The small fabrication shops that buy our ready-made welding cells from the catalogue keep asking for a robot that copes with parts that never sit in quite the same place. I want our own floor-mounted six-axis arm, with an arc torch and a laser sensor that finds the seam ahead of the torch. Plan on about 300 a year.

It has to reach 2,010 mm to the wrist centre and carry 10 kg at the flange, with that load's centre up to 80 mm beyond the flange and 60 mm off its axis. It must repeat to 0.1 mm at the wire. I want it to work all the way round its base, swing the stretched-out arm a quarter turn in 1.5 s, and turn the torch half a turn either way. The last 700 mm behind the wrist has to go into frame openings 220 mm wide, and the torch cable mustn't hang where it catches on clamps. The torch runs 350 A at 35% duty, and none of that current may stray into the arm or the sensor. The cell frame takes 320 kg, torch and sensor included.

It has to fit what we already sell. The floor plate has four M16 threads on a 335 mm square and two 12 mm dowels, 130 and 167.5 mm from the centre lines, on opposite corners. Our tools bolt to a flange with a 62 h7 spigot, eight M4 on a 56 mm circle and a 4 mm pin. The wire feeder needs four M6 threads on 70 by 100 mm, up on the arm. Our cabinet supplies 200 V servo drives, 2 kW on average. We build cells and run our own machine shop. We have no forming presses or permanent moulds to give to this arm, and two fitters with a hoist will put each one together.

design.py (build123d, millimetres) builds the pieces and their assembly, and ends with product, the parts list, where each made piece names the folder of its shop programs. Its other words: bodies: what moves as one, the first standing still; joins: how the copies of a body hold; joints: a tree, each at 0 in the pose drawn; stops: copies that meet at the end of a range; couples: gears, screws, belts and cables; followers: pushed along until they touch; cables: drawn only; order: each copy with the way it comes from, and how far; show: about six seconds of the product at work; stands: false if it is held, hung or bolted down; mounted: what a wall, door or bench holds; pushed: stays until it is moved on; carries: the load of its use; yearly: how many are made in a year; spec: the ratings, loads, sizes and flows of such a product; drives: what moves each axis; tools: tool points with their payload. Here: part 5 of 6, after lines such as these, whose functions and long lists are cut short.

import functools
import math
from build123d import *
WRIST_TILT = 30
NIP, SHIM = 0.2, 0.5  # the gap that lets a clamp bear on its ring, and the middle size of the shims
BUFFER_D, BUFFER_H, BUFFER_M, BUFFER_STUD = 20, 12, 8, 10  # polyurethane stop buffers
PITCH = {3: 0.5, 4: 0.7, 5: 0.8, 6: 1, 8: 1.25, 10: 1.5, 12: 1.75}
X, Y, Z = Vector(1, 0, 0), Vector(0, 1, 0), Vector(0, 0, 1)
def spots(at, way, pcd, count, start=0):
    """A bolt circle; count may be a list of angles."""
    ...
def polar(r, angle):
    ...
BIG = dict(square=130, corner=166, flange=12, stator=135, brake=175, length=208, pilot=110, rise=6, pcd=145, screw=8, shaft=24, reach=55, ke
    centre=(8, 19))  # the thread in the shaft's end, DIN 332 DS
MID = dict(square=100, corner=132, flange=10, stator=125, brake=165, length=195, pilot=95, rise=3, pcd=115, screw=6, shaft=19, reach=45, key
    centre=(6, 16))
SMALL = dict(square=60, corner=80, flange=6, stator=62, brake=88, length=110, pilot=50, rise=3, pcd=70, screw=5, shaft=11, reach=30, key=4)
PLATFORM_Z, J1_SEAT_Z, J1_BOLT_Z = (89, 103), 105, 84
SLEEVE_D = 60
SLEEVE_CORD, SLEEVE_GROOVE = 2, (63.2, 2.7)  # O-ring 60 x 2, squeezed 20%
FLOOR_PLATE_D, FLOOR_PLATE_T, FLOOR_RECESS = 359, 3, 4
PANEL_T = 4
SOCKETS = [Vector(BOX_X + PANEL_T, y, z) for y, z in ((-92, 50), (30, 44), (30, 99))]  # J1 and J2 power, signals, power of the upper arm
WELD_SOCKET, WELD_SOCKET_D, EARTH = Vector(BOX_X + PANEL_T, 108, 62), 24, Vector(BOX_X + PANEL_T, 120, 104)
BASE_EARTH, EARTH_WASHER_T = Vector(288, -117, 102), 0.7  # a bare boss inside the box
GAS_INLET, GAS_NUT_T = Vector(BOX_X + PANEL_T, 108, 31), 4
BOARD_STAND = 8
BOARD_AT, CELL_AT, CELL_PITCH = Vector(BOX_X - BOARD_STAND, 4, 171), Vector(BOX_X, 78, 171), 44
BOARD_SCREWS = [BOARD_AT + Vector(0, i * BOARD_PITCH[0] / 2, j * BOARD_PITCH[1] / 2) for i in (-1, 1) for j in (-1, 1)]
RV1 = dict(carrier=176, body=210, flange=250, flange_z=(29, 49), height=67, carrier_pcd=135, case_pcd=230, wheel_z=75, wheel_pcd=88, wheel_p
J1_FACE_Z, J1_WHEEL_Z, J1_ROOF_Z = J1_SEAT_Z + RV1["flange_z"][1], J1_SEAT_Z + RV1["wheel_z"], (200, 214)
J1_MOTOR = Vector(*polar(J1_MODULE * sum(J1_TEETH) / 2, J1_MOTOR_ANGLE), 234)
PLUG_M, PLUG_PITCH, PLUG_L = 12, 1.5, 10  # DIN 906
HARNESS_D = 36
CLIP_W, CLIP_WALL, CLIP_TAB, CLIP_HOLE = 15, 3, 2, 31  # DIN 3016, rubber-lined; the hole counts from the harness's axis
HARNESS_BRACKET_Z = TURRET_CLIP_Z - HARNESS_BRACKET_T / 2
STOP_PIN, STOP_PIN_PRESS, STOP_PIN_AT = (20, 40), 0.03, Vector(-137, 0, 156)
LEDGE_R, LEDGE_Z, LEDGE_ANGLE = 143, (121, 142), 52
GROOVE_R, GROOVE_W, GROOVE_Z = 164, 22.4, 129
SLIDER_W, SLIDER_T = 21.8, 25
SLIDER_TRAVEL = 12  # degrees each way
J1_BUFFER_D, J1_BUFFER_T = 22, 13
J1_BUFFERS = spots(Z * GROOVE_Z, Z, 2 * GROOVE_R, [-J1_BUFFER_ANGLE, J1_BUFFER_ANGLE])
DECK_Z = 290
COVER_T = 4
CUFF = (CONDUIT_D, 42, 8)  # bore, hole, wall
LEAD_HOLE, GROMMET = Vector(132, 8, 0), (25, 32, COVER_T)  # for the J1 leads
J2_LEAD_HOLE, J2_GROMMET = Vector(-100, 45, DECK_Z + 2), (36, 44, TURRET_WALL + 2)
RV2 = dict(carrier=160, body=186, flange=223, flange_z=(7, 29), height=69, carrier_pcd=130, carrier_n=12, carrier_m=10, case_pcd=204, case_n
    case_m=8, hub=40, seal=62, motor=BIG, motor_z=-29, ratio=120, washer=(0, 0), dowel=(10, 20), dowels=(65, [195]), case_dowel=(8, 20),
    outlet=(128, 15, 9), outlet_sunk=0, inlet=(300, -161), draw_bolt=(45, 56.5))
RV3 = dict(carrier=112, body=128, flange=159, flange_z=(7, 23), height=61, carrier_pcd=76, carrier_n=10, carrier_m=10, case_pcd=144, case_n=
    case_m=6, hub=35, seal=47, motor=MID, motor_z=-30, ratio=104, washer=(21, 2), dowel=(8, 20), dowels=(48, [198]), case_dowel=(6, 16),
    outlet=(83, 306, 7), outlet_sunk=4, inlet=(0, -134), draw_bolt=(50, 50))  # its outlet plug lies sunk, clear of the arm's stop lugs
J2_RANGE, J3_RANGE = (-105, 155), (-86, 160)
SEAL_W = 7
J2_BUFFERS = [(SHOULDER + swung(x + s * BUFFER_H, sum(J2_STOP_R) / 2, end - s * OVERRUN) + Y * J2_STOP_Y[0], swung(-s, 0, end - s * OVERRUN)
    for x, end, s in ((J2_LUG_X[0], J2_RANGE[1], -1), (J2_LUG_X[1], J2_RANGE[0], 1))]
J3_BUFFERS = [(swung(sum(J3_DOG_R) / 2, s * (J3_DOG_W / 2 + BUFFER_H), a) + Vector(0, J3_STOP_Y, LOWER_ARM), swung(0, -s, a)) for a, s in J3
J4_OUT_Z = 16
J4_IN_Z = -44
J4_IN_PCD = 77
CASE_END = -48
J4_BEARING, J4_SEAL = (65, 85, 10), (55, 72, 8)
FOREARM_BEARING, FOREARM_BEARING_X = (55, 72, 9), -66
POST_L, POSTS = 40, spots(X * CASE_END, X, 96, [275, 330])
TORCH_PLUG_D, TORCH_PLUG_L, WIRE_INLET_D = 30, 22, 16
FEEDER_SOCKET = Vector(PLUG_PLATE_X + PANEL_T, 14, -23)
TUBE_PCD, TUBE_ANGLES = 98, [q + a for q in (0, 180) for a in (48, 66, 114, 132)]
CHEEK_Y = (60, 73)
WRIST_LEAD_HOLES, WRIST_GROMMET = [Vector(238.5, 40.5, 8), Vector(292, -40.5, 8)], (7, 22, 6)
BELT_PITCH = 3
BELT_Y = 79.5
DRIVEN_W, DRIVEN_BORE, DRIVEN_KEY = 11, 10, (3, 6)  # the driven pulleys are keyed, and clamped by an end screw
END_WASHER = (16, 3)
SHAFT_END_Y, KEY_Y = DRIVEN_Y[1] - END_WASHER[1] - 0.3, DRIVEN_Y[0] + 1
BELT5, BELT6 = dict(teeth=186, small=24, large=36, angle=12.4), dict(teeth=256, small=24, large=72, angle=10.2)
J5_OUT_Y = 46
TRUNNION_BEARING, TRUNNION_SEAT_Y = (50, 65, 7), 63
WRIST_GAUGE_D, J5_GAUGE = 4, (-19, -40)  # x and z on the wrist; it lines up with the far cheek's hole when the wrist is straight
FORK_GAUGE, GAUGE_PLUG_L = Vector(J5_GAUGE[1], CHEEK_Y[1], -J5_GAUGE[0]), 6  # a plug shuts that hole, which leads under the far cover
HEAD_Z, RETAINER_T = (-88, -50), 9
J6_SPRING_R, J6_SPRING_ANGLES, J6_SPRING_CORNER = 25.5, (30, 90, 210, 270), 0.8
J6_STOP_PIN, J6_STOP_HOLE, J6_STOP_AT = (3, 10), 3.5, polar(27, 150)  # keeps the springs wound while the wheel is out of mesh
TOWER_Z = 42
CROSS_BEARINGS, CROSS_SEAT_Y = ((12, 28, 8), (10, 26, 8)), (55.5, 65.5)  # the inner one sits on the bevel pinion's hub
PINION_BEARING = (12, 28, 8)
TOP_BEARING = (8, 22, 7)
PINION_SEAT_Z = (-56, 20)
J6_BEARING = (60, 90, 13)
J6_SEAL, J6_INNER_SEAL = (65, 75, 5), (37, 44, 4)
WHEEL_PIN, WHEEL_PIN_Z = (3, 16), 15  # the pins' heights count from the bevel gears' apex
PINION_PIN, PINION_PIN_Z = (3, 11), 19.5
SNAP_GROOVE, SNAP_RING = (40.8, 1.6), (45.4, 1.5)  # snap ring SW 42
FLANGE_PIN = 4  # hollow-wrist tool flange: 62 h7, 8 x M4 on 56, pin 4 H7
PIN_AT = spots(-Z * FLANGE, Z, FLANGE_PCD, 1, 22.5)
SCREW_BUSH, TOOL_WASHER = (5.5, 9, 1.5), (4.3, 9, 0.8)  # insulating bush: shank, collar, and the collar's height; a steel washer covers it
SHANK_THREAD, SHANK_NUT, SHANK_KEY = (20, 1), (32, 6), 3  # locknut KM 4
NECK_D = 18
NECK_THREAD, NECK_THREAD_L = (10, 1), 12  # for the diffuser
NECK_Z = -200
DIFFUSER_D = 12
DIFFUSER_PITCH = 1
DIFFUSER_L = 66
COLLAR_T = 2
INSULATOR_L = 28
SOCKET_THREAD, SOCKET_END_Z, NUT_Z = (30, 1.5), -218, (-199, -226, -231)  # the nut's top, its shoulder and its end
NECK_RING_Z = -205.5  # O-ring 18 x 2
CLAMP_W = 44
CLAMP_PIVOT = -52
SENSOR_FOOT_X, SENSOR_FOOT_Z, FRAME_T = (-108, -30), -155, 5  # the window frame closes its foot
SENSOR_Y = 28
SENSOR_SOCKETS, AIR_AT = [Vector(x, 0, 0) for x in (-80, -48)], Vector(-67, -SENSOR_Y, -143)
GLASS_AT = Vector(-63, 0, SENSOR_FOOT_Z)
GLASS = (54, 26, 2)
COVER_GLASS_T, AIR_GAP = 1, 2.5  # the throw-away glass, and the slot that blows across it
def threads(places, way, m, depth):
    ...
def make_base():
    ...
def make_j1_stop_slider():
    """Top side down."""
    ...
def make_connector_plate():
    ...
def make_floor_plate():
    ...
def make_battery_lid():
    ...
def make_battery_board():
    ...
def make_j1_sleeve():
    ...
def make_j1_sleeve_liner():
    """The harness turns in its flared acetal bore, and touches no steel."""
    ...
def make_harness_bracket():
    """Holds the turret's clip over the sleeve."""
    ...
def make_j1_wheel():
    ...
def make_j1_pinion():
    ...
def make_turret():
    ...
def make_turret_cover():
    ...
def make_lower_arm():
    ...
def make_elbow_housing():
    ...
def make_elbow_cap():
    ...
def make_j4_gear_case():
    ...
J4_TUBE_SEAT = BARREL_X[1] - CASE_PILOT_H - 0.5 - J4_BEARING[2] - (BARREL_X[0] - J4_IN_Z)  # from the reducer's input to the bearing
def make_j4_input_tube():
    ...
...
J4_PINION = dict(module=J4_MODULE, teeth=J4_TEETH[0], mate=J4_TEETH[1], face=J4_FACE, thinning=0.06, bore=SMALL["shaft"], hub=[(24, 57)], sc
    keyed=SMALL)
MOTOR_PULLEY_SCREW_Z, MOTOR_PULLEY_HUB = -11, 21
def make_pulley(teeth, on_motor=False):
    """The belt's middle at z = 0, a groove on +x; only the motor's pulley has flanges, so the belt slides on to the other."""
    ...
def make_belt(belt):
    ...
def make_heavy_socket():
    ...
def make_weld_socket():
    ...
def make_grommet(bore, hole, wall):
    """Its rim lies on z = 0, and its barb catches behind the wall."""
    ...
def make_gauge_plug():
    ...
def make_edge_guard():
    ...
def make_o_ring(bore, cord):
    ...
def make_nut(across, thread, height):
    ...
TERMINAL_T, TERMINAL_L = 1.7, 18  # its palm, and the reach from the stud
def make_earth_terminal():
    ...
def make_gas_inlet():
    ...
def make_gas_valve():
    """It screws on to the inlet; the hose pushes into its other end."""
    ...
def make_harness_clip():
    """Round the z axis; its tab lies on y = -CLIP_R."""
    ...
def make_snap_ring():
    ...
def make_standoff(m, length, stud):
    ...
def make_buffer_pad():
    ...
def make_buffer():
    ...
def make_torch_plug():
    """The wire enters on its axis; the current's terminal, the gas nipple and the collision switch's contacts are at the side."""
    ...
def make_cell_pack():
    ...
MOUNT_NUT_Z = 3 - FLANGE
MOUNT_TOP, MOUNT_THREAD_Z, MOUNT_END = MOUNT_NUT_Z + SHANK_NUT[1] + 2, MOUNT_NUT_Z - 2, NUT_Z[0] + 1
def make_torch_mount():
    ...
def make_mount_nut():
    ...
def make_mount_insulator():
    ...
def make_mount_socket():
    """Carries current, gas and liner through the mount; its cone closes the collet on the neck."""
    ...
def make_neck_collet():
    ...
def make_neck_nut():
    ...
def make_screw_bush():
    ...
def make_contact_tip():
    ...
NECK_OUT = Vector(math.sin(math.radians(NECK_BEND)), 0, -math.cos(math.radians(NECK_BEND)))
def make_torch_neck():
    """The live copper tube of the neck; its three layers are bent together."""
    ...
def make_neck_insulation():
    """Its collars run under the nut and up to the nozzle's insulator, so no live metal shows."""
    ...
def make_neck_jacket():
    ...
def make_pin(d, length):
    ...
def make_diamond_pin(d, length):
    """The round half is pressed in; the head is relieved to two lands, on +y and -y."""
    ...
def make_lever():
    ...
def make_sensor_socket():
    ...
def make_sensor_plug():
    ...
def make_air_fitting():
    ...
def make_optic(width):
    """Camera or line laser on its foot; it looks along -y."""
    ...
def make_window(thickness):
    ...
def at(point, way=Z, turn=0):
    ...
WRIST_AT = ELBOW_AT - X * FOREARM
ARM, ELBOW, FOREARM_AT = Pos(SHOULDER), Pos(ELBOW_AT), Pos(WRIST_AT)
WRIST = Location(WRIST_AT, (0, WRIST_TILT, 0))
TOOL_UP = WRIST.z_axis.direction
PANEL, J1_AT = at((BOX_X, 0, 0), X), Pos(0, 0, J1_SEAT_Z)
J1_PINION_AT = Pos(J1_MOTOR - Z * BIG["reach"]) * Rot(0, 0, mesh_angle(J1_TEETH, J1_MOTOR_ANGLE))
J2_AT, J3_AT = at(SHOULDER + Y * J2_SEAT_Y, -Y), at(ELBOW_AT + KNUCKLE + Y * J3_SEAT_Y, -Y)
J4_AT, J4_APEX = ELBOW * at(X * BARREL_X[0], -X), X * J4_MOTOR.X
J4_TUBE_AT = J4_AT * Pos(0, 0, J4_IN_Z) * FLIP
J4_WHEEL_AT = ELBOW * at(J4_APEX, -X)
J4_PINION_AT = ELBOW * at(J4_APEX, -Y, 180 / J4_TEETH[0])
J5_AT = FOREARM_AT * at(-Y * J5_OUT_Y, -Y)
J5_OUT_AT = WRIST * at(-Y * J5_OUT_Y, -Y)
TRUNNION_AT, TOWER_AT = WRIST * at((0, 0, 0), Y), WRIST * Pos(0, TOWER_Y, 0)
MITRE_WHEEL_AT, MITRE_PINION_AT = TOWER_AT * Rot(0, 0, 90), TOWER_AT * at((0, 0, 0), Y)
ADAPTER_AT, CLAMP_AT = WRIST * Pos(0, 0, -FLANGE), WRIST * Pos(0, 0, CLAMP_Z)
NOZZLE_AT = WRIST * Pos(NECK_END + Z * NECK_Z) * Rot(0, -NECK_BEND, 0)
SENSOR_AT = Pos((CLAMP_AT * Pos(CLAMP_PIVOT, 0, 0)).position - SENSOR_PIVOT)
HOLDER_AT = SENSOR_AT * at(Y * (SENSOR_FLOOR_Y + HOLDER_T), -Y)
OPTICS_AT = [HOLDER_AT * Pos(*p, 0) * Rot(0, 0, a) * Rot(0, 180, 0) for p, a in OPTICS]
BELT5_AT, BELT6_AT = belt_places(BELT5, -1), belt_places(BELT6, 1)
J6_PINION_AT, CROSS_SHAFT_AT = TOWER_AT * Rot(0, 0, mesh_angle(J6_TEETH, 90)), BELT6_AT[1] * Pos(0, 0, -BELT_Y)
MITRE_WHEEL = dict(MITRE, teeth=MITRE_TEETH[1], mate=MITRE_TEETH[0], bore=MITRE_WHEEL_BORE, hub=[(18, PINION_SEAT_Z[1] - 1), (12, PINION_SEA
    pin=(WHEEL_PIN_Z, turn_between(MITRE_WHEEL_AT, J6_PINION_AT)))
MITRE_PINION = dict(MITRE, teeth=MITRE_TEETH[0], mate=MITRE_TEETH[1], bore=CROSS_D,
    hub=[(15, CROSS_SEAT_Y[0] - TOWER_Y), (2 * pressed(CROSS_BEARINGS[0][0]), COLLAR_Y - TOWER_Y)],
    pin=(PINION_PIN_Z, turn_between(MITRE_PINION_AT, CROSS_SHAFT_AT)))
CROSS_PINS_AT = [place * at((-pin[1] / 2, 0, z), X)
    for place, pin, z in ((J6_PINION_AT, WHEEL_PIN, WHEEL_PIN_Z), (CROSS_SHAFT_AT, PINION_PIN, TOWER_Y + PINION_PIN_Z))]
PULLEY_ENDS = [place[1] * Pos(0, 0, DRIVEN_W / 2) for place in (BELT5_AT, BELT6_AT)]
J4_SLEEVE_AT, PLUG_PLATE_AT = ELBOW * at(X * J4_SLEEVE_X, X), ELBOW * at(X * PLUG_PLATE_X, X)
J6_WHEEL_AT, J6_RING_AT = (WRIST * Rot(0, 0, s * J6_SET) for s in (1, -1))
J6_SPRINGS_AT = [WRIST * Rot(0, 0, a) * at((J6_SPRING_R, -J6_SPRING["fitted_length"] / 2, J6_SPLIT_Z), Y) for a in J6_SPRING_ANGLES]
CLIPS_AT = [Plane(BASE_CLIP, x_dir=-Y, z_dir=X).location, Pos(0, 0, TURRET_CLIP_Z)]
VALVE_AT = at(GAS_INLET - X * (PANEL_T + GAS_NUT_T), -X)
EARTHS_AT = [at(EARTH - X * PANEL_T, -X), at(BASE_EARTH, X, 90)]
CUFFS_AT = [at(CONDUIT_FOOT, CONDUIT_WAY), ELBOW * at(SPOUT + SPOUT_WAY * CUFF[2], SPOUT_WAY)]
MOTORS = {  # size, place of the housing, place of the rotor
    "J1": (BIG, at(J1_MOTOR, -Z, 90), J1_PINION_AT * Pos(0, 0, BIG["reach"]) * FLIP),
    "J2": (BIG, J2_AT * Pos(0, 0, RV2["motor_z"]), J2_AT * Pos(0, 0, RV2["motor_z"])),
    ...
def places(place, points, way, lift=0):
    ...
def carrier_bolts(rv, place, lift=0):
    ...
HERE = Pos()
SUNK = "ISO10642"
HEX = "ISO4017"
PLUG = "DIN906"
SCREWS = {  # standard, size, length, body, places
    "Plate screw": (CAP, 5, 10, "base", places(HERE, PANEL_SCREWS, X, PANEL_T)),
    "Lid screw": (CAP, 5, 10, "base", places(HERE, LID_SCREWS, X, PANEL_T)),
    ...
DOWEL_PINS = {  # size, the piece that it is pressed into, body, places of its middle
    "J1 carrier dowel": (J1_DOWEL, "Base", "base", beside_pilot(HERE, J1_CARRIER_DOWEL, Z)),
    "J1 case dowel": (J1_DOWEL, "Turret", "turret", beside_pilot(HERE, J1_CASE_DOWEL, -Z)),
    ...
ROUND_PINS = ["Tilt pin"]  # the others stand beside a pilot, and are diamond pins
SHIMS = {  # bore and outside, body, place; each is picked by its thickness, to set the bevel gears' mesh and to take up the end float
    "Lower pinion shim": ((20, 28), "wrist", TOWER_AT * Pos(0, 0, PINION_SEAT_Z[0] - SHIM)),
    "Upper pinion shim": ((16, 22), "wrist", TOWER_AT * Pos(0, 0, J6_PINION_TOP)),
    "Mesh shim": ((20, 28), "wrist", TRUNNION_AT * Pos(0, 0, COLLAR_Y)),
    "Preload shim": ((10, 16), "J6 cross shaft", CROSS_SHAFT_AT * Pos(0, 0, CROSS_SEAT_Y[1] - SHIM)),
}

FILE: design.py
BEARINGS = {  # size, name as sold, place, body of the outer ring, body of the inner ring
    "J4 tube bearing": (J4_BEARING, "ball bearing 6813-2RS, 65 x 85 x 10", J4_TUBE_AT * Pos(0, 0, J4_TUBE_SEAT), "elbow", "J4 input"),
    "Forearm bearing": (FOREARM_BEARING, "ball bearing 6811-2RS, 55 x 72 x 9", ELBOW * at(X * FOREARM_BEARING_X, X), "elbow", "forearm"),
    "Trunnion bearing": (TRUNNION_BEARING, "ball bearing 6810-2RS, 50 x 65 x 7", TRUNNION_AT * Pos(0, 0, TRUNNION_SEAT_Y), "forearm", "wrist"),
    "Inner cross bearing": (CROSS_BEARINGS[0], "BEARING 6001", TRUNNION_AT * Pos(0, 0, CROSS_SEAT_Y[0]), "wrist", "J6 cross shaft"),
    "Outer cross bearing": (CROSS_BEARINGS[1], "BEARING 6000", TRUNNION_AT * Pos(0, 0, CROSS_SEAT_Y[1]), "wrist", "J6 cross shaft"),
    "Lower pinion bearing": (PINION_BEARING, "BEARING 6001", TOWER_AT * Pos(0, 0, PINION_SEAT_Z[0]), "wrist", "J6 pinion"),
    "Upper pinion bearing": (TOP_BEARING, "BEARING 608", TOWER_AT * Pos(0, 0, PINION_SEAT_Z[1]), "wrist", "J6 pinion"),
    "J6 bearing": (J6_BEARING, "sealed wrist bearing with crossed rollers, bore 60, outside 90, 13 wide", WRIST * Pos(0, 0, HEAD_Z[0]), "wrist",
    "flange"),
}
# The fixed faces of the grease chambers and the fork's covers are closed with liquid gasket; each motor has its own shaft seal, and the J5 reducer is greased for life.
SEALS = {  # size, place, the piece that it is pressed into, body
    "J1 seal": ((SLEEVE_D, 80, 8), at(Z * (J1_ROOF_Z[0] + 8), -Z), "Turret-1", "turret"),
    "J2 seal": ((RV2["hub"], RV2["seal"], SEAL_W), MOTORS["J2"][1] * Pos(0, 0, BIG["rise"] + 3.5), "Turret-1", "turret"),
    "J3 seal": ((RV3["hub"], RV3["seal"], SEAL_W), MOTORS["J3"][1] * Pos(0, 0, MID["rise"] + 3.5), "Elbow housing-1", "elbow"),
    "J4 seal": (J4_SEAL, ELBOW * at(X * CASE_END, -X), "J4 gear case-1", "elbow"),
    "J6 seal": (J6_SEAL, WRIST * Pos(0, 0, HEAD_Z[0] - 1 - J6_SEAL[2]), "Bearing retainer-1", "wrist"),
    "J6 inner seal": (J6_INNER_SEAL, WRIST * Pos(0, 0, J6_WHEEL_Z), "J6 wheel-1", "flange"),
}


def screws(name):
    kind, m, length, _, where = SCREWS[name]
    return [place * make_screw(kind, m, length) for place in where]


def dowels(name):
    (d, length), _, _, where = DOWEL_PINS[name]
    pin = make_pin(d, length) if name in ROUND_PINS else make_diamond_pin(d, length)
    return [place * Pos(0, 0, -length / 2) * pin for place in where]


def shim(name):
    return SHIMS[name][2] * make_shim(*SHIMS[name][0])


def motor(axis, part):
    size, housing, rotor = MOTORS[axis]
    return (rotor if part is make_motor_rotor else housing) * part(size)


def ring(name, outer):
    return BEARINGS[name][2] * make_ring(BEARINGS[name][0], outer)


def seal(name):
    return SEALS[name][1] * make_seal(*SEALS[name][0])


if __name__ == "__main__":
    standoff, post, heavy_socket = make_standoff(3, BOARD_STAND, PANEL_T), make_standoff(5, POST_L, 8), make_heavy_socket()
    earth_washer, earth_terminal, end_washer = make_washer(6.4, 11, EARTH_WASHER_T), make_earth_terminal(), make_end_washer()
    buffer_pad, buffer = make_buffer_pad(), make_buffer()
    carrier_washer, screw_bush = make_washer(10.5, 20, RV3["washer"][1]), make_screw_bush()
    motor_plate, motor_pulley = make_motor_plate(), make_pulley(BELT5["small"], True)
    sensor_socket, sensor_plug = make_sensor_socket(), make_sensor_plug()
    harness_clip, wrist_grommet = make_harness_clip(), make_grommet(*WRIST_GROMMET)
    wheel_spring, tool_washer = make_j6_wheel_spring(), make_washer(*TOOL_WASHER)
    assembly = Compound(children=[
        HERE * make_base(),  # Base-1
        PANEL * make_connector_plate(),  # Connector plate-1
        PANEL * make_battery_lid(),  # Battery lid-1
        at(SOCKETS[0], X) * heavy_socket,  # Power socket-1
        at(SOCKETS[1], X) * heavy_socket,  # Signal socket-1
        at(SOCKETS[2], X) * heavy_socket,  # Arm power socket-1
        at(GAS_INLET, X) * make_gas_inlet(),  # Gas inlet-1
        at(GAS_INLET - X * PANEL_T, -X) * make_nut(14, 12, GAS_NUT_T),  # Gas inlet nut-1
        VALVE_AT * make_gas_valve(),  # Gas valve-1
        *[place * earth_washer for place in EARTHS_AT],  # Earth washer
        *[place * Pos(0, 0, EARTH_WASHER_T) * earth_terminal for place in EARTHS_AT],  # Earth terminal
        EARTHS_AT[0] * Pos(0, 0, EARTH_WASHER_T + TERMINAL_T) * make_nut(10, 6, 5.2),  # Earth nut-1
        at(WELD_SOCKET, X) * make_weld_socket(),  # Welding socket-1
        at(WELD_SOCKET - X * PANEL_T, -X) * make_nut(30, WELD_SOCKET_D, 6),  # Welding socket nut-1
        *[at(p + X * BOARD_STAND, -X) * standoff for p in BOARD_SCREWS],  # Standoff
        at(BOARD_AT, -X) * make_battery_board(),  # Battery board-1
        at(CELL_AT, -X) * make_cell_pack(),  # Encoder battery-1
        Pos(0, 0, J1_BOLT_Z) * make_j1_sleeve(),  # J1 sleeve-1
        HERE * make_j1_sleeve_liner(),  # J1 sleeve liner-1
        *[place * harness_clip for place in CLIPS_AT],  # Harness clip
        Pos(0, 0, HARNESS_BRACKET_Z) * make_harness_bracket(),  # Harness bracket-1
        Pos(0, 0, J1_BOLT_Z + SLEEVE_GROOVE[1] / 2) * make_o_ring(SLEEVE_D, SLEEVE_CORD),  # Sleeve O-ring-1
        at(Z * FLOOR_RECESS, -Z) * make_floor_plate(),  # Floor plate-1

        Pos(0, 0, GROOVE_Z + SLIDER_T + 0.05) * Rot(180, 0, 0) * make_j1_stop_slider(),  # J1 stop slider-1
        *[Pos(p) * buffer_pad for p in J1_BUFFERS],  # J1 buffer
        Pos(STOP_PIN_AT.X, 0, LEDGE_Z[1] + 1) * make_pin(*STOP_PIN),  # J1 stop pin-1
        *[at(*foot) * buffer for foot in J2_BUFFERS],  # J2 buffer
        *[ARM * at(*foot) * buffer for foot in J3_BUFFERS],  # J3 buffer
        J1_AT * make_j1_carrier(),  # J1 reducer carrier-1
        J1_AT * make_j1_case(),  # J1 reducer case-1
        J1_AT * make_j1_input(),  # J1 reducer input-1
        Pos(0, 0, J1_WHEEL_Z) * make_j1_wheel(),  # J1 wheel-1
        J1_PINION_AT * make_j1_pinion(),  # J1 pinion-1
        HERE * make_turret(),  # Turret-1
        Pos(0, 0, DECK_Z - COVER_T) * make_turret_cover(),  # Turret cover-1
        Pos(LEAD_HOLE + Z * DECK_Z) * make_grommet(*GROMMET),  # Grommet-1
        Pos(J2_LEAD_HOLE) * make_grommet(*J2_GROMMET),  # J2 lead grommet-1
        *[place * make_grommet(*CUFF) for place in CUFFS_AT],  # Conduit grommet
        J2_AT * make_cycloidal_carrier(RV2),  # J2 reducer carrier-1
        J2_AT * make_cycloidal_case(RV2),  # J2 reducer case-1
        J2_AT * make_input_gear(RV2),  # J2 reducer input gear-1
        J2_AT * Pos(0, 0, RV2["draw_bolt"][1]) * make_draw_washer(RV2),  # J2 draw washer-1
        ARM * make_lower_arm(),  # Lower arm-1
        J3_AT * make_cycloidal_carrier(RV3),  # J3 reducer carrier-1
        J3_AT * make_cycloidal_case(RV3),  # J3 reducer case-1
        J3_AT * make_input_gear(RV3),  # J3 reducer input gear-1
        J3_AT * Pos(0, 0, RV3["draw_bolt"][1]) * make_draw_washer(RV3),  # J3 draw washer-1
        *[place * carrier_washer for place in carrier_bolts(RV3, J3_AT)],  # J3 carrier washer
        ELBOW * make_elbow_housing(),  # Elbow housing-1
        ELBOW * make_elbow_cap(),  # Elbow cap-1
        ELBOW * make_edge_guard(),  # Edge guard-1
        ELBOW * make_j4_gear_case(),  # J4 gear case-1
        J4_AT * make_j4_case(),  # J4 reducer case-1
        J4_AT * make_j4_output(),  # J4 reducer output-1
        J4_AT * make_j4_wave_generator(),  # J4 reducer wave generator-1
        J4_TUBE_AT * make_j4_input_tube(),  # J4 input tube-1
        J4_WHEEL_AT * make_bevel_gear(**J4_WHEEL),  # J4 bevel wheel-1
        J4_PINION_AT * make_bevel_gear(**J4_PINION),  # J4 bevel pinion-1
        J4_SLEEVE_AT * make_j4_sleeve(),  # J4 sleeve-1
        *[ELBOW * at(p, X) * post for p in POSTS],  # Plug plate post
        PLUG_PLATE_AT * make_torch_plug_plate(),  # Torch plug plate-1
        PLUG_PLATE_AT * make_torch_plug(),  # Torch cable plug-1
        PLUG_PLATE_AT * Pos(0, 0, PANEL_T) * make_nut(22, WIRE_INLET_D, 6),  # Torch plug nut-1
        ELBOW * at(FEEDER_SOCKET, X) * sensor_socket,  # Feeder socket-1
        FOREARM_AT * make_forearm_tube(),  # Forearm tube-1
        FOREARM_AT * make_fork(),  # Fork-1
        *[place * wrist_grommet for place in places(FOREARM_AT, WRIST_LEAD_HOLES, -Z)],  # Wrist lead grommet
        FOREARM_AT * at(FORK_GAUGE, Y) * make_gauge_plug(),  # Gauge plug-1
        FOREARM_AT * at(-Y * CHEEK_Y[1], -Y) * make_near_fork_cover(),  # Near fork cover-1
        FOREARM_AT * at(Y * CHEEK_Y[1], Y) * make_far_fork_cover(),  # Far fork cover-1
        *[MOTORS[axis][1] * motor_plate for axis in ("J5", "J6")],  # Motor plate
        *[place[2] * motor_pulley for place in (BELT5_AT, BELT6_AT)],  # Motor pulley
        BELT5_AT[1] * make_pulley(BELT5["large"]),  # J5 pulley-1
        BELT6_AT[1] * make_pulley(BELT6["large"]),  # J6 pulley-1
        *[place * end_washer for place in PULLEY_ENDS],  # End washer
        CROSS_SHAFT_AT * Pos(0, 0, KEY_Y) * make_key(),  # Pulley key-1
        BELT5_AT[0] * make_belt(BELT5),  # J5 belt-1
        BELT6_AT[0] * make_belt(BELT6),  # J6 belt-1
        J5_AT * make_j5_case(),  # J5 reducer case-1
        J5_OUT_AT * make_j5_output(),  # J5 reducer output-1
        BELT5_AT[1] * Pos(0, 0, J5_OUT_Y - BELT_Y) * make_j5_wave_generator(),  # J5 reducer wave generator-1
        WRIST * make_wrist_body(),  # Wrist body-1
        TRUNNION_AT * make_trunnion(),  # Trunnion-1
        CROSS_SHAFT_AT * make_cross_shaft(),  # Cross shaft-1
        CROSS_PINS_AT[0] * make_pin(*WHEEL_PIN),  # Cross pin-1
        CROSS_PINS_AT[1] * make_pin(*PINION_PIN),  # Pinion cross pin-1
        MITRE_PINION_AT * make_bevel_gear(**MITRE_PINION),  # J6 bevel pinion-1
        MITRE_WHEEL_AT * make_bevel_gear(**MITRE_WHEEL),  # J6 bevel wheel-1
        J6_PINION_AT * make_j6_pinion(),  # J6 pinion-1
        TOWER_AT * Pos(0, 0, TOWER_Z) * make_tower_cap(),  # Tower cap-1
        J6_WHEEL_AT * make_j6_wheel(),  # J6 wheel-1
        J6_RING_AT * make_j6_wheel_ring(),  # J6 wheel ring-1
        *[place * wheel_spring for place in J6_SPRINGS_AT],  # J6 wheel spring
        WRIST * Pos(0, 0, SNAP_Z + SNAP_GROOVE[1] - SNAP_RING[1]) * make_snap_ring(),  # J6 snap ring-1
        J6_WHEEL_AT * Pos(*J6_STOP_AT, J6_SPLIT_Z - J6_STOP_PIN[1] / 2) * make_pin(*J6_STOP_PIN),  # J6 stop pin-1
        WRIST * make_cable_bush(),  # Cable bush-1
        WRIST * make_tool_flange(),  # Tool flange-1
        WRIST * Pos(0, 0, HEAD_Z[0]) * make_bearing_retainer(),  # Bearing retainer-1
        WRIST * Pos(PIN_AT[0] - Z * 7) * make_pin(FLANGE_PIN, 14),  # Tool pin-1
        ADAPTER_AT * make_insulating_flange(),  # Insulating flange-1
        *[place * screw_bush for place in places(ADAPTER_AT, ADAPTER_SCREWS, -Z)],  # Screw bush
        *[place * tool_washer for place in places(ADAPTER_AT, ADAPTER_SCREWS, -Z, SCREW_BUSH[2])],  # Tool washer
        ADAPTER_AT * make_torch_adapter(),  # Torch adapter-1
        WRIST * make_torch_mount(),  # Torch mount-1
        WRIST * Pos(0, 0, MOUNT_NUT_Z) * make_mount_nut(),  # Mount nut-1
        WRIST * make_mount_insulator(),  # Mount insulator-1
        WRIST * make_mount_socket(),  # Mount socket-1
        WRIST * Pos(0, 0, NECK_RING_Z) * make_o_ring(NECK_D, 2),  # Neck O-ring-1
        WRIST * make_neck_collet(),  # Neck collet-1
        WRIST * make_neck_nut(),  # Neck nut-1
        WRIST * Pos(0, 0, NECK_Z) * make_torch_neck(),  # Torch neck-1
        WRIST * Pos(0, 0, NECK_Z) * make_neck_insulation(),  # Neck insulation-1
        WRIST * Pos(0, 0, NECK_Z) * make_neck_jacket(),  # Neck jacket-1
        CLAMP_AT * make_clamp_insulator(),  # Clamp insulator-1
        NOZZLE_AT * make_gas_diffuser(),  # Gas diffuser-1
        NOZZLE_AT * Pos(0, 0, -DIFFUSER_L) * make_contact_tip(),  # Contact tip-1
        NOZZLE_AT * make_nozzle_insulator(),  # Nozzle insulator-1
        NOZZLE_AT * make_nozzle(),  # Nozzle-1
        CLAMP_AT * make_sensor_clamp(),  # Sensor clamp-1
        CLAMP_AT * at((CLAMP_PIVOT, CLAMP_W / 2, 0), Y, 200) * make_lever(),  # Clamping lever-1
        SENSOR_AT * make_sensor_bracket(),  # Sensor bracket-1
        SENSOR_AT * make_sensor_housing(),  # Sensor housing-1
        SENSOR_AT * at(Y * SENSOR_Y, -Y) * make_sensor_lid(),  # Sensor lid-1
        SENSOR_AT * at((0, 0, 0), X) * make_spatter_shield(),  # Spatter shield-1
        HOLDER_AT * make_optics_holder(),  # Optics holder-1
        OPTICS_AT[0] * make_optic(14),  # Line laser-1
        OPTICS_AT[1] * make_optic(18),  # Camera-1
        SENSOR_AT * Pos(GLASS_AT) * make_window(GLASS[2]),  # Filter window-1
        SENSOR_AT * Pos(GLASS_AT - Z * (COVER_GLASS_T + 0.1)) * make_window(COVER_GLASS_T),  # Cover glass-1
        SENSOR_AT * Pos(0, 0, SENSOR_FOOT_Z) * make_window_frame(),  # Window frame-1
        *[SENSOR_AT * Pos(p) * sensor_socket for p in SENSOR_SOCKETS],  # Sensor socket
        *[SENSOR_AT * Pos(p) * sensor_plug for p in SENSOR_SOCKETS],  # Sensor plug
        SENSOR_AT * at(AIR_AT, -Y) * make_air_fitting(),  # Air fitting-1
        motor("J1", make_motor_stator),  # J1 motor stator-1
        motor("J1", make_motor_rotor),  # J1 motor rotor-1
        motor("J1", make_motor_brake),  # J1 motor brake-1
        motor("J1", make_motor_encoder),  # J1 motor encoder-1
        motor("J2", make_motor_stator),  # J2 motor stator-1
        motor("J2", make_motor_rotor),  # J2 motor rotor-1
        motor("J2", make_motor_brake),  # J2 motor brake-1
        motor("J2", make_motor_encoder),  # J2 motor encoder-1
        motor("J3", make_motor_stator),  # J3 motor stator-1
        motor("J3", make_motor_rotor),  # J3 motor rotor-1
        motor("J3", make_motor_brake),  # J3 motor brake-1
        motor("J3", make_motor_encoder),  # J3 motor encoder-1
        motor("J4", make_motor_stator),  # J4 motor stator-1
        motor("J4", make_motor_rotor),  # J4 motor rotor-1
        motor("J4", make_motor_brake),  # J4 motor brake-1
        motor("J4", make_motor_encoder),  # J4 motor encoder-1
        motor("J5", make_motor_stator),  # J5 motor stator-1
        motor("J5", make_motor_rotor),  # J5 motor rotor-1
        motor("J5", make_motor_brake),  # J5 motor brake-1
        motor("J5", make_motor_encoder),  # J5 motor encoder-1
        motor("J6", make_motor_stator),  # J6 motor stator-1
        motor("J6", make_motor_rotor),  # J6 motor rotor-1
        motor("J6", make_motor_brake),  # J6 motor brake-1
        motor("J6", make_motor_encoder),  # J6 motor encoder-1
        ring("J4 tube bearing", True),  # J4 tube bearing outer ring-1
        ring("J4 tube bearing", False),  # J4 tube bearing inner ring-1
        ring("Forearm bearing", True),  # Forearm bearing outer ring-1
        ring("Forearm bearing", False),  # Forearm bearing inner ring-1
        ring("Trunnion bearing", True),  # Trunnion bearing outer ring-1
        ring("Trunnion bearing", False),  # Trunnion bearing inner ring-1
        ring("Inner cross bearing", True),  # Inner cross bearing outer ring-1
        ring("Inner cross bearing", False),  # Inner cross bearing inner ring-1
        ring("Outer cross bearing", True),  # Outer cross bearing outer ring-1
        ring("Outer cross bearing", False),  # Outer cross bearing inner ring-1
        ring("Lower pinion bearing", True),  # Lower pinion bearing outer ring-1
        ring("Lower pinion bearing", False),  # Lower pinion bearing inner ring-1
        ring("Upper pinion bearing", True),  # Upper pinion bearing outer ring-1
        ring("Upper pinion bearing", False),  # Upper pinion bearing inner ring-1
        ring("J6 bearing", True),  # J6 bearing outer ring-1
        ring("J6 bearing", False),  # J6 bearing inner ring-1
        seal("J1 seal"),  # J1 seal-1
        seal("J2 seal"),  # J2 seal-1
        seal("J3 seal"),  # J3 seal-1
        seal("J4 seal"),  # J4 seal-1
        seal("J6 seal"),  # J6 seal-1
        seal("J6 inner seal"),  # J6 inner seal-1
        shim("Lower pinion shim"),  # Lower pinion shim-1
        shim("Upper pinion shim"),  # Upper pinion shim-1
        shim("Mesh shim"),  # Mesh shim-1
        shim("Preload shim"),  # Preload shim-1
        *dowels("J1 carrier dowel"),  # J1 carrier dowel
        *dowels("J1 case dowel"),  # J1 case dowel
        *dowels("J2 carrier dowel"),  # J2 carrier dowel
        *dowels("J2 case dowel"),  # J2 case dowel
        *dowels("J3 case dowel"),  # J3 case dowel
        *dowels("J3 carrier dowel"),  # J3 carrier dowel
        *dowels("J4 case dowel"),  # J4 case dowel
        *dowels("J4 output dowel"),  # J4 output dowel
        *dowels("Fork dowel"),  # Fork dowel
        *dowels("J5 case dowel"),  # J5 case dowel
        *dowels("J5 output dowel"),  # J5 output dowel
        *dowels("Tilt pin"),  # Tilt pin
        *screws("Plate screw"),  # Plate screw
        *screws("Lid screw"),  # Lid screw
        *screws("Socket screw"),  # Socket screw
        *screws("Earth screw"),  # Earth screw
        *screws("Base earth screw"),  # Base earth screw
        *screws("Sleeve screw"),  # Sleeve screw
        *screws("Floor screw"),  # Floor screw
        *screws("Board screw"),  # Board screw
        *screws("Cell screw"),  # Cell screw
        *screws("J1 carrier bolt"),  # J1 carrier bolt
        *screws("J1 case bolt"),  # J1 case bolt
        *screws("J1 wheel screw"),  # J1 wheel screw
        *screws("J1 pinion set screw"),  # J1 pinion set screw
        *screws("J1 motor screw"),  # J1 motor screw
        *screws("Turret cover screw"),  # Turret cover screw
        *screws("Duct plug"),  # Duct plug
        *screws("J1 grease inlet"),  # J1 grease inlet
        *screws("J1 grease plug"),  # J1 grease plug
        *screws("Base clip screw"),  # Base clip screw
        *screws("Turret clip screw"),  # Turret clip screw
        *screws("Harness bracket screw"),  # Harness bracket screw
        *screws("J2 draw bolt"),  # J2 draw bolt
        *screws("J3 draw bolt"),  # J3 draw bolt
        *screws("J2 case bolt"),  # J2 case bolt
        *screws("J2 carrier bolt"),  # J2 carrier bolt
        *screws("J2 motor screw"),  # J2 motor screw
        *screws("J2 grease outlet"),  # J2 grease outlet
        *screws("Arm grease inlet"),  # Arm grease inlet
        *screws("J3 grease outlet"),  # J3 grease outlet
        *screws("J3 case bolt"),  # J3 case bolt
        *screws("J3 carrier bolt"),  # J3 carrier bolt
        *screws("J3 motor screw"),  # J3 motor screw
        *screws("Elbow cap screw"),  # Elbow cap screw
        *screws("J4 grease plug"),  # J4 grease plug
        *screws("J4 case screw"),  # J4 case screw
        *screws("J4 input screw"),  # J4 input screw
        *screws("J4 wheel set screw"),  # J4 wheel set screw
        *screws("J4 pinion set screw"),  # J4 pinion set screw
        *screws("Gear case screw"),  # Gear case screw
        *screws("J4 motor screw"),  # J4 motor screw
        *screws("Gear case plug"),  # Gear case plug
        *screws("Plug plate screw"),  # Plug plate screw
        *screws("J4 sleeve screw"),  # J4 sleeve screw
        *screws("J4 output screw"),  # J4 output screw
        *screws("Fork screw"),  # Fork screw
        *screws("J5 motor screw"),  # J5 motor screw
        *screws("J6 motor screw"),  # J6 motor screw
        *screws("J5 plate screw"),  # J5 plate screw
        *screws("J6 plate screw"),  # J6 plate screw
        *screws("J5 motor pulley set screw"),  # J5 motor pulley set screw
        *screws("J6 motor pulley set screw"),  # J6 motor pulley set screw
        *screws("J5 pulley screw"),  # J5 pulley screw
        *screws("J6 pulley screw"),  # J6 pulley screw
        *screws("Near cover screw"),  # Near cover screw
        *screws("Far cover screw"),  # Far cover screw
        *screws("J5 case screw"),  # J5 case screw
        *screws("J5 output screw"),  # J5 output screw
        *screws("Trunnion screw"),  # Trunnion screw
        *screws("Tower cap screw"),  # Tower cap screw
        *screws("Retainer screw"),  # Retainer screw
        *screws("Grease plug"),  # Grease plug
        *screws("J6 wheel screw"),  # J6 wheel screw
        *screws("Tool screw"),  # Tool screw
        *screws("Clamp screw"),  # Clamp screw
        *screws("Bracket screw"),  # Bracket screw
        *screws("Shield screw"),  # Shield screw
        *screws("Sensor lid screw"),  # Sensor lid screw
        *screws("Holder screw"),  # Holder screw
        *screws("Optics screw"),  # Optics screw
        *screws("Frame screw"),  # Frame screw
    ])


# ================================================================ product
YELLOW, DARK = "#f2ad1b paint", "#4b4b4d paint"
IRON = "ductile iron"
CASTING = "aluminium A356"  # the castings that carry load are treated to T6
ALLOY = "aluminium 6061-T6"
SHEET = "mild steel S235"
GEAR_STEEL = "case-hardening steel 16MnCr5"
MADE = {  # material, finish, body
    "Base": (IRON, YELLOW, "base"), "Connector plate": (SHEET, YELLOW, "base"), "Battery lid": (SHEET, YELLOW, "base"),
    "Battery board": ("FR4", "green", "base"), "J1 sleeve": ("steel C45", "steel", "base"), "Floor plate": (SHEET, YELLOW, "base"),
    "J1 wheel": (GEAR_STEEL, "steel", "J1 wheel"), "J1 pinion": (GEAR_STEEL, "steel", "J1 rotor"), "Turret": (IRON, YELLOW, "turret"),
    "Turret cover": (SHEET, YELLOW, "turret"), "J1 sleeve liner": ("acetal (POM)", "white plastic", "base"),
    "Harness bracket": (SHEET, "zinc steel", "turret"),
    "Lower arm": (IRON, YELLOW, "lower arm"), "Elbow housing": (CASTING, YELLOW, "elbow"), "Elbow cap": (CASTING, YELLOW, "elbow"),
    "J4 gear case": (CASTING, YELLOW, "elbow"),
    "J4 input tube": ("steel C45", "steel", "J4 input"), "J4 sleeve": ("steel C45", "blackened steel", "forearm"),
    "Torch plug plate": (SHEET, YELLOW, "elbow"), "J1 stop slider": ("structural steel S355", "blackened steel", "J1 stop"),
    "Forearm tube": (CASTING, YELLOW, "forearm"), "Fork": (CASTING, YELLOW, "forearm"),
    "Near fork cover": (CASTING, YELLOW, "forearm"), "Far fork cover": (CASTING, YELLOW, "forearm"), "Motor plate": (SHEET, "zinc steel", "forearm"),
    "Wrist body": (CASTING, YELLOW, "wrist"), "Trunnion": ("steel C45", "steel", "wrist"), "Tower cap": (ALLOY, YELLOW, "wrist"),
    "Bearing retainer": (ALLOY, YELLOW, "wrist"), "Cable bush": (ALLOY, "aluminium", "wrist"),
    "Cross shaft": ("alloy steel 42CrMo4", "steel", "J6 cross shaft"), "J6 pinion": (GEAR_STEEL, "steel", "J6 pinion"),
    "J6 wheel": (GEAR_STEEL, "steel", "flange"), "J6 wheel ring": (GEAR_STEEL, "steel", "flange"), "J6 wheel spring": ("spring steel", "steel", "flange"),
    "Tool flange": ("alloy steel 42CrMo4", "nickel", "flange"),
    "Torch adapter": (ALLOY, "aluminium", "flange"), "Gas diffuser": ("brass C360", "brass", "flange"),
    "Insulating flange": ("phenolic laminate", "#c4c4ca plastic", "flange"), "Nozzle": ("copper", "nickel", "flange"),
    "Clamp insulator": ("phenolic laminate", "#8c8c92 plastic", "flange"), "Sensor clamp": (ALLOY, "aluminium", "flange"),
    "Sensor bracket": (ALLOY, "aluminium", "flange"), "Sensor housing": (ALLOY, "#262626 paint", "flange"),
    "Sensor lid": ("aluminium 5052-H32", "#262626 paint", "flange"), "Optics holder": ("aluminium 5052-H32", "aluminium", "flange"),
    "Spatter shield": ("stainless steel 304", "stainless steel", "flange"), "Window frame": (ALLOY, "#262626 paint", "flange"),
}
PAINTED_OVER = ["Plate screw", "Lid screw", "Elbow cap screw", "Gear case screw", "J4 output screw", "Fork screw", "Near cover screw",
    "Far cover screw", "Tower cap screw", "Retainer screw"]
INSIDE = ["J4 sleeve screw", "J5 pulley screw", "J6 pulley screw"]
pieces, bodies, joins = {}, {}, []


def each(name, count=None):
    return [f"{name}-{k + 1}" for k in range(count or len((SCREWS.get(name) or DOWEL_PINS.get(name) or [[name]])[-1]))]


def enter(name, body, count=None, **facts):
    pieces[name] = facts
    bodies.setdefault(body, []).extend(each(name, count))


def buy(name, body, sold_as, material, finish, grams, count=None, **facts):
    enter(name, body, count, bought=sold_as, material=material, finish=finish, grams=grams, **facts)


def male(d, pitch, z0, z1):
    return [{"male": True, "d": d, "pitch": pitch, "from": [0, 0, z0], "to": [0, 0, z1]}]


def female(*thread):
    return [{**male(*thread)[0], "male": False}]


def gear_threads(gear):
    ways = [Vector(*polar(1, a)) for a in gear["screw"][2]]
    return [t for way in ways for t in threads([Z * gear["screw"][1] + way * gear["hub"][0][0] / 2], way, gear["screw"][0],
        (gear["hub"][0][0] - gear["bore"]) / 2)]


for name, (material, finish, body) in MADE.items():
    enter(name, body, {"Motor plate": 2, "J6 wheel spring": len(J6_SPRING_ANGLES)}.get(name, 1), folder=name.lower().replace(" ", "_"), material=material, finish=finish)
for name, (kind, m, length, body, _) in SCREWS.items():
    if kind == PLUG:
        buy(name, body, f"taper screw plug DIN 906 M{m}x{PLUG_PITCH}", "steel", YELLOW, 7, threads=male(m, PLUG_PITCH, 0, -length))
    else:
        enter(name, body, bought=f"{kind} M{m}x{length}", finish=YELLOW if kind in (HEX, SUNK) and name not in INSIDE or name in PAINTED_OVER else "blackened steel")
for name, (size, sold_as, _, outer, inner) in BEARINGS.items():
    for part, body, bore, d in ((" outer ring", outer, inner_ring_d(size), size[1]), (" inner ring", inner, size[0], inner_ring_d(size))):
        buy(name + part, body, sold_as, "bearing steel", "ground steel", round(0.0046 * (d * d - bore * bore) * size[2], 1))
for name, ((d, length), held_in, body, _) in DOWEL_PINS.items():
    if name in ROUND_PINS:
        enter(name, body, bought=f"ISO2338 {d}x{length}")
    else:
        buy(name, body, f"diamond locating pin {d} x {length}, hardened and ground, shank p6, head f7", "alloy steel", "ground steel",
            round(0.0048 * d * d * length, 1))
    joins += [[copy, held_in + "-1", "press"] for copy in each(name)]
for name, ((bore, d), body, _) in SHIMS.items():
    buy(name, body, f"shim ring DIN 988 {bore} x {d}, picked in steps of 0.02 about {SHIM}", "spring steel", "steel", round(0.003 * (d * d - bore * bore), 1))
for name, (size, _, housing, body) in SEALS.items():
    buy(name, body, "rotary shaft seal {} x {} x {}, type A, nbr".format(*size), "rubber", "black rubber", round(0.0012 * (size[1] ** 2 - size[0] ** 2) * size[2]))
    joins.append([name + "-1", housing, "press"])

MOTOR_DATA = [(BIG, "130 mm, 200 V 3 kW, 9.8 N m", (8200, 2300, 2100, 400)), (MID, "100 mm, 200 V 1.5 kW, 4.9 N m", (3700, 950, 1100, 250)),
    (SMALL, "60 mm, 200 V 200 W, 0.64 N m", (640, 180, 480, 100))]
CARRIED_BY = {"J1": "turret", "J2": "turret", "J3": "elbow", "J4": "elbow", "J5": "forearm", "J6": "forearm"}
for axis, body in CARRIED_BY.items():
    rating, grams = next(data[1:] for data in MOTOR_DATA if data[0] is MOTORS[axis][0])
    for part, on, weight, finish in zip(("stator", "rotor", "brake", "encoder"), (body, axis + " rotor", body, body), grams,
        (DARK, "steel", DARK, DARK)):
        buy(f"{axis} motor {part}", on, f"AC servo motor {rating}, with shaft seal, 24 V holding brake and multi-turn absolute encoder",
            "steel", finish, weight)
    size = MOTORS[axis][0]
    if "centre" in size:
        pieces[axis + " motor rotor"]["threads"] = threads([Z * size["reach"]], Z, *size["centre"])

sold_as = "cycloidal reducer, hollow, size 100, 36.75 to 1, 980 N m"
buy("J1 reducer carrier", "base", sold_as, "alloy steel", "grey steel", 10200, threads=threads(spots(Vector(), Z, RV1["carrier_pcd"], 8), -Z, 12, 23))
buy("J1 reducer case", "turret", sold_as, "alloy steel", "blackened steel", 6500)
buy("J1 reducer input", "J1 wheel", sold_as, "alloy steel", "steel", 560, threads=threads(spots(Z * RV1["wheel_z"], Z, RV1["wheel_pcd"], 6), Z, 6, 8))
for axis, rv, sold_as, body, grams in (("J2", RV2, "cycloidal reducer, size 100, 120 to 1, 1000 N m", "turret", (9000, 4900, 380)),
    ("J3", RV3, "cycloidal reducer, size 42, 104 to 1, 412 N m", "elbow", (4000, 2000, 330))):
    buy(axis + " reducer carrier", body, sold_as, "alloy steel", "grey steel", grams[0],
        threads=threads(spots(Vector(), Z, rv["carrier_pcd"], rv["carrier_n"]), -Z, rv["carrier_m"], 2 * rv["carrier_m"]))
    buy(axis + " reducer case", "lower arm", sold_as, "alloy steel", YELLOW if axis == "J3" else "blackened steel", grams[1])
    buy(axis + " reducer input gear", axis + " rotor", sold_as, "alloy steel", "steel", grams[2])
    buy(axis + " draw washer", axis + " rotor", "bonded sealing washer for an M{} socket screw".format(rv["motor"]["centre"][0]), "steel", "zinc steel", 0.5)
sold_as = "strain wave reducer, large-bore hollow unit 32, 30 to 1, 30 N m"
buy("J4 reducer case", "elbow", sold_as, "alloy steel", "grey steel", 1450)
buy("J4 reducer output", "forearm", sold_as, "bearing steel", "steel", 1150, threads=threads(spots(Z * J4_OUT_Z, Z, TUBE_PCD, TUBE_ANGLES), Z, 6, 16.5))
buy("J4 reducer wave generator", "J4 input", sold_as, "alloy steel", "steel", 700, threads=threads(spots(Z * J4_IN_Z, Z, J4_IN_PCD, 6), -Z, 4, 10))
sold_as = "strain wave reducer, flat unit 20 with keyed input shaft, 50 to 1, 25 N m"
buy("J5 reducer case", "forearm", sold_as, "alloy steel", "grey steel", 180)
buy("J5 reducer output", "wrist", sold_as, "bearing steel", "steel", 310, threads=threads(J5_OUT_SCREWS, -Z, 4, 9))
buy("J5 reducer wave generator", "J5 input", sold_as, "alloy steel", "steel", 240, threads=threads([Z * (SHAFT_END_Y - J5_OUT_Y)], Z, 4, 8.5))
for name, gear, body, grams in (("J4 bevel wheel", J4_WHEEL, "J4 input", 340), ("J4 bevel pinion", J4_PINION, "J4 rotor", 60),
    ("J6 bevel wheel", MITRE_WHEEL, "J6 pinion", 26), ("J6 bevel pinion", MITRE_PINION, "J6 cross shaft", 11)):
    buy(name, body, f"hardened and lapped bevel gear, module {gear['module']}, {gear['teeth']} teeth, bore {gear['bore']}", "alloy steel", "steel", grams,
        **({"threads": gear_threads(gear)} if "screw" in gear else {}))
pieces["Motor pulley"] = dict(bought="timing pulley HTD 3M, 24 teeth, 9 mm belt, bore 11, keyway", material="aluminium", finish="aluminium",
    grams=15, threads=threads([Vector(-MOTOR_PULLEY_HUB / 2, 0, MOTOR_PULLEY_SCREW_Z)], -X, 4, 5))
bodies["J5 rotor"].append("Motor pulley-1")
bodies["J6 rotor"].append("Motor pulley-2")

for axis, belt, body, grams in (("J5", BELT5, "J5 input", 27), ("J6", BELT6, "J6 cross shaft", 115)):
    buy(axis + " pulley", body, f"timing pulley HTD 3M, {belt['large']} teeth, 9 mm belt, bore {DRIVEN_BORE}, keyway, counterbored, no flanges", "aluminium",
        "aluminium", grams)
    buy(axis + " belt", "forearm", f"timing belt round-tooth 3 mm, 9 wide, endless, {belt['teeth'] * BELT_PITCH} long, {belt['teeth']} teeth",
        "rubber", "black rubber", round(belt["teeth"] * 0.06), flexible=True)
buy("End washer", "J5 input", "countersunk shaft end washer {} x {} for M4".format(*END_WASHER), "steel", "blackened steel", 4)
bodies["J6 cross shaft"].append("End washer-2")
buy("Pulley key", "J6 cross shaft", "parallel key DIN 6885 A 3 x 3 x 6", "steel", "steel", 0.4)
buy("Power socket", "base", "heavy-duty panel connector, size 10B, modular, keyed, 400 V, 6 poles 70 A and earth", "aluminium", YELLOW, 320)
buy("Arm power socket", "base", "heavy-duty panel connector, size 10B, modular, keyed, 400 V, 3 poles 40 A, 24 poles 10 A and earth", "aluminium",
    YELLOW, 310)
buy("Signal socket", "base", "heavy-duty panel connector, size 10B, keyed, 250 V, 42 poles 10 A", "aluminium", YELLOW, 300)
buy("Gas inlet", "base", "push-in bulkhead fitting M12x1 for 6 mm tube", "brass", "nickel", 22, threads=male(12, 1, 0, -18))
buy("Gas inlet nut", "base", "panel nut M12x1", "brass", "nickel", 2, threads=female(12, 1, 0, GAS_NUT_T))
buy("Gas valve", "base", "solenoid gas valve 24 V 6 W, normally shut, inlet M12x1, push-in outlet for 6 mm tube, keyed plug", "brass", "black plastic", 110,
    threads=female(12, 1, 0, 12))
buy("Harness clip", "base", f"rubber-lined cable clip DIN 3016, {HARNESS_D} x {CLIP_W}, for M6", "steel", "zinc steel", 24)
bodies["turret"].append("Harness clip-2")
buy("Earth terminal", "base", "tubular crimp lug for a 6 mm2 earth wire, M6", "copper", "tin", 2, 2)
buy("Earth washer", "base", "serrated lock washer DIN 6798 A 6.4", "spring steel", "zinc steel", 0.3, 2)
enter("Earth nut", "base", bought="ISO4032 M6")
enter("Sleeve O-ring", "base", bought=f"ORING {SLEEVE_D}x{SLEEVE_CORD}")
buy("Welding socket", "base", "insulated welding panel socket 35-50, 400 A", "brass", "black plastic", 110, threads=male(WELD_SOCKET_D, 1.5, 0, -24))
buy("Welding socket nut", "base", "panel nut M24x1.5", "brass", "brass", 16, threads=female(WELD_SOCKET_D, 1.5, 0, 6))
buy("Standoff", "base", "hexagon standoff M3 x 8, male and female", "brass", "brass", 2, 4,
    threads=male(3, 0.5, 0, -PANEL_T) + threads([Z * BOARD_STAND], Z, 3, 6))
buy("Plug plate post", "elbow", f"hexagon standoff M5 x {POST_L}, male and female", "steel", "zinc steel", 17, len(POSTS),
    threads=male(5, 0.8, 0, -8) + threads([Z * POST_L], Z, 5, 10))
buy("Torch cable plug", "elbow", "insulated torch cable plug, 350 A, with wire inlet M16x1.5 with two flats, current terminal, gas nipple and keyed two-pole "
    "signal socket", "brass", "black plastic", 95, threads=male(WIRE_INLET_D, 1.5, 0, 12))
buy("Torch plug nut", "elbow", "panel nut M16x1.5", "brass", "nickel", 10, threads=female(WIRE_INLET_D, 1.5, 0, 6))
buy("Feeder socket", "elbow", "M12 hybrid panel socket, keyed, 2 poles 6 A and 6 poles 0.5 A", "brass", "nickel", 18, threads=male(12, 1, 0, -9))
buy("J1 buffer", "base", f"polyurethane buffer pad {J1_BUFFER_D} x {J1_BUFFER_T}, 95 Shore A", "rubber", "black rubber", 6, 2)
buy("J1 stop pin", "turret", "hardened dowel pin ISO 8734 {} x {}".format(*STOP_PIN), "alloy steel", "ground steel", 97)
for name, body in (("J2 buffer", "turret"), ("J3 buffer", "lower arm")):
    buy(name, body, f"polyurethane stop buffer {BUFFER_D} x {BUFFER_H}, 95 Shore A, stud M{BUFFER_M} x {BUFFER_STUD}", "rubber", "black rubber", 12, 2,
        threads=male(BUFFER_M, PITCH[BUFFER_M], 0, -BUFFER_STUD))
enter("J3 carrier washer", "elbow", RV3["carrier_n"], bought="ISO7089 M10")  # 300 HV; the bolts are tightened to 45 kN
buy("Encoder battery", "base", "primary lithium battery pack 3.6 V 2.4 Ah, fused, with lead and keyed plug", "plastic", "blue plastic", 28)
for name, size, grams in (("Grommet", GROMMET, 5), ("J2 lead grommet", J2_GROMMET, 12), ("Conduit grommet", CUFF, 8)):
    buy(name, "turret", "push-in grommet, bore {}, for a {} hole in a {} mm wall".format(*size), "rubber", "black rubber", grams)
bodies["elbow"].append("Conduit grommet-2")
buy("Wrist lead grommet", "forearm", "slit push-in grommet, silicone, bore {}, for a {} hole in a {} mm wall".format(*WRIST_GROMMET), "rubber", "black rubber", 5, 2)
buy("Gauge plug", "forearm", f"push-in blanking plug, silicone, for a {WRIST_GAUGE_D} mm hole", "rubber", "black rubber", 0.2)
buy("Edge guard", "elbow", "rubber edge strip 18 x 2, cut to length", "rubber", "black rubber", 7)
buy("Tool pin", "flange", "ceramic dowel pin 4 x 14, zirconia", "ceramic", "white plastic", 1.2)
buy("Screw bush", "flange", "insulating shoulder bush for M4, glass-filled PPS", "plastic", "#c4c4ca plastic", 0.2, len(ADAPTER_SCREWS))
enter("Tool washer", "flange", len(ADAPTER_SCREWS), bought="ISO7089 M4")
buy("J6 snap ring", "flange", "snap ring for shafts SW 42, 1.5 thick", "spring steel", "blackened steel", 3.5, flexible=True)
for name, body, pin in (("Cross pin", "J6 pinion", WHEEL_PIN), ("Pinion cross pin", "J6 cross shaft", PINION_PIN), ("J6 stop pin", "flange", J6_STOP_PIN)):
    buy(name, body, "coiled spring pin, heavy duty, ISO 8748 {} x {}".format(*pin), "spring steel", "steel", round(0.04 * pin[1], 1))
sold_as = "robot torch neck, 350 A, 30 degrees, 18 mm, gas-cooled: copper tube, PTFE sleeve and stainless outer tube, for a tip holder M10x1"
buy("Torch neck", "flange", sold_as, "copper", "copper", 150, threads=[{"male": False, "d": NECK_THREAD[0], "pitch": NECK_THREAD[1],
    "from": list(NECK_END - NECK_OUT * 2), "to": list(NECK_END - NECK_OUT * (NECK_THREAD_L + 2))}])
buy("Neck insulation", "flange", sold_as, "PTFE", "#c4c4ca plastic", 12)
buy("Neck jacket", "flange", sold_as, "stainless steel", "stainless steel", 43)
sold_as = "robot torch mount with collision switch, 350 A, insulated, keyed shank 22 with thread M20x1, with collet and union nut for an 18 mm neck"
buy("Torch mount", "flange", sold_as, "aluminium", "aluminium", 190, threads=male(*SHANK_THREAD, MOUNT_TOP, MOUNT_THREAD_Z))
buy("Mount nut", "flange", "locknut DIN 981 KM 4, M20x1", "steel", "blackened steel", 19, threads=female(*SHANK_THREAD, 0, SHANK_NUT[1]))
buy("Mount insulator", "flange", sold_as, "plastic", "black plastic", 16)
buy("Mount socket", "flange", sold_as, "brass", "brass", 150, threads=male(*SOCKET_THREAD, NUT_Z[0], -209))
buy("Neck collet", "flange", "slit collet clamp ring for an 18 mm torch neck", "brass", "brass", 22)
buy("Neck nut", "flange", "insulated union nut M30x1.5 for an 18 mm torch neck, brass in a moulded shell", "brass", "#c4c4ca plastic", 45,
    threads=female(*SOCKET_THREAD, NUT_Z[0], -211))
enter("Neck O-ring", "flange", bought=f"ORING {NECK_D}x2")
buy("Nozzle insulator", "flange", "gas nozzle insulator M12x1, silicone-mica on a brass thread insert, 500 C", "ceramic", "#8c8c92 plastic", 9,
    threads=female(DIFFUSER_D, DIFFUSER_PITCH, -2 * COLLAR_T, -INSULATOR_L))
buy("Cover glass", "flange", "throw-away protective glass 54 x 26 x 1", "glass", "clear", 3.5)
buy("Contact tip", "flange", "contact tip M6 x 27 for 1.2 mm wire", "copper", "copper", 8, threads=male(6, 1, 0, 7))
buy("Clamping lever", "flange", "clamping lever M6 x 28", "zinc", "#55565c paint", 45, threads=male(6, 1, 0, -28))
buy("Line laser", "flange", "line laser module 660 nm, 12 V 0.5 W", "aluminium", "brass", 22)
buy("Camera", "flange", "CMOS camera module with lens, 12 V 2 W", "aluminium", "black plastic", 30)
buy("Filter window", "flange", "band-pass filter window 660 nm, 54 x 26 x 2", "glass", "#b0302a plastic", 7)
buy("Sensor socket", "flange", "M12 panel socket, 8 poles, keyed", "brass", "nickel", 18, 2, threads=male(12, 1, 0, -9))
buy("Sensor plug", "flange", "M12 push-pull cable plug, 8 poles, keyed", "plastic", "black plastic", 8, 2)
buy("Air fitting", "flange", "push-in fitting M5 for 6 mm tube", "brass", "nickel", 12, threads=male(5, 0.8, 0, -5))

pieces["Gas diffuser"]["threads"] = male(DIFFUSER_D, DIFFUSER_PITCH, -2 * COLLAR_T, -INSULATOR_L - 1) + male(*NECK_THREAD, NECK_THREAD_L, 2)

# Where one ring slides in and is bonded, the other is pressed first, so no press force passes through the balls.
for bearing, housing, outer, shaft, inner in (("J4 tube bearing", "Elbow housing", "press", "J4 input tube", "press"),
        ("Forearm bearing", "J4 gear case", "press", "J4 sleeve", "glue"), ("Trunnion bearing", "Fork", "glue", "Trunnion", "press"),
        ("Inner cross bearing", "Trunnion", "glue", "J6 bevel pinion", "press"), ("Outer cross bearing", "Trunnion", "glue", "Cross shaft", "press"),
        ("Lower pinion bearing", "Wrist body", "glue", "J6 pinion", "press"), ("Upper pinion bearing", "Tower cap", "glue", "J6 pinion", "press"),
        ("J6 bearing", "Wrist body", "press", "Tool flange", "press")):
    joins += [[bearing + " outer ring-1", housing + "-1", outer], [bearing + " inner ring-1", shaft + "-1", inner]]
joins += [
    ["J1 stop pin-1", "Turret-1", "press"],
    *[[copy, "Base-1", "glue"] for copy in each("J1 buffer", 2)],
    ["Neck collet-1", "Torch neck-1", "clamp"],
    ["J6 bevel wheel-1", "J6 pinion-1", "press"],
    ["J6 bevel pinion-1", "Cross shaft-1", "press"],
    ["Edge guard-1", "Elbow housing-1", "glue"],
    ["Gauge plug-1", "Fork-1", "press"],
    ["Cable bush-1", "Wrist body-1", "glue"],
    *[["Cross pin-1", held, "press"] for held in ("J6 pinion-1", "J6 bevel wheel-1")],
    *[["Pinion cross pin-1", held, "press"] for held in ("Cross shaft-1", "J6 bevel pinion-1")],
    ["Tool pin-1", "Tool flange-1", "press"],
    ["J1 sleeve liner-1", "J1 sleeve-1", "press"],
    ["J6 stop pin-1", "J6 wheel-1", "press"],
    ["Nozzle-1", "Nozzle insulator-1", "crimp"],  # the rolled bead is not drawn
    ["Clamp insulator-1", "Neck jacket-1", "glue"],
    ["Sensor clamp-1", "Clamp insulator-1", "clamp"],
    ["Filter window-1", "Sensor housing-1", "glue"],
    *[[f"Sensor plug-{k}", f"Sensor socket-{k}", "press"] for k in (1, 2)],  # held by their push-pull latches
]


def hinge(name, on, moves, point, axis, limits=None):
    return {"name": name, "type": "hinge", "on": on, "moves": moves, "at": list(point), "axis": list(axis), **({"range": limits} if limits else {})}


J5_DRAWN = 90 - WRIST_TILT  # down from the forearm's axis
# The ranges are the controller's limits; J1, J2 and J3 meet their buffers two to three degrees beyond. The arm works inside a fenced cell.
joints = [
    hinge("J1", "base", "turret", Z * J1_FACE_Z, Z, [-180, 180]),
    hinge("J2", "turret", "lower arm", J2_AT.position, -Y, list(J2_RANGE)),
    hinge("J3", "lower arm", "elbow", J3_AT.position, Y, list(J3_RANGE)),
    hinge("J4", "elbow", "forearm", J4_AT.position, X, [-190, 190]),
    hinge("J5", "forearm", "wrist", WRIST_AT, Y, [J5_DRAWN - 135, J5_DRAWN + 110]),
    hinge("J6", "wrist", "flange", ADAPTER_AT.position, TOOL_UP, [-210, 210]),
    hinge("J1 wheel", "turret", "J1 wheel", Z * J1_WHEEL_Z, Z),
    hinge("J1 rotor", "turret", "J1 rotor", J1_MOTOR, Z),
    hinge("J2 rotor", "turret", "J2 rotor", MOTORS["J2"][1].position, -Y),
    hinge("J3 rotor", "elbow", "J3 rotor", MOTORS["J3"][1].position, Y),
    hinge("J4 input", "elbow", "J4 input", J4_TUBE_AT.position, X),
    hinge("J4 rotor", "elbow", "J4 rotor", MOTORS["J4"][1].position, Y),
    hinge("J5 input", "forearm", "J5 input", J5_AT.position, Y),
    hinge("J5 rotor", "forearm", "J5 rotor", MOTORS["J5"][1].position, Y),
    hinge("J6 pinion", "wrist", "J6 pinion", TOWER_AT.position, TOOL_UP),
    hinge("J6 cross shaft", "wrist", "J6 cross shaft", WRIST_AT + Y * CROSS_SEAT_Y[1], Y),
    hinge("J6 rotor", "forearm", "J6 rotor", MOTORS["J6"][1].position, Y),
    {**hinge("J1 stop", "base", "J1 stop", Z * LEDGE_Z[1], Z, [-SLIDER_TRAVEL, SLIDER_TRAVEL]), "lifts_off": True},  # it only rests in its groove
]


def couple(follows, drive, ratio, follower, driver, **more):
    return {"follows": follows, "drive": drive, "ratio": ratio, "between": [follower, driver], **more}
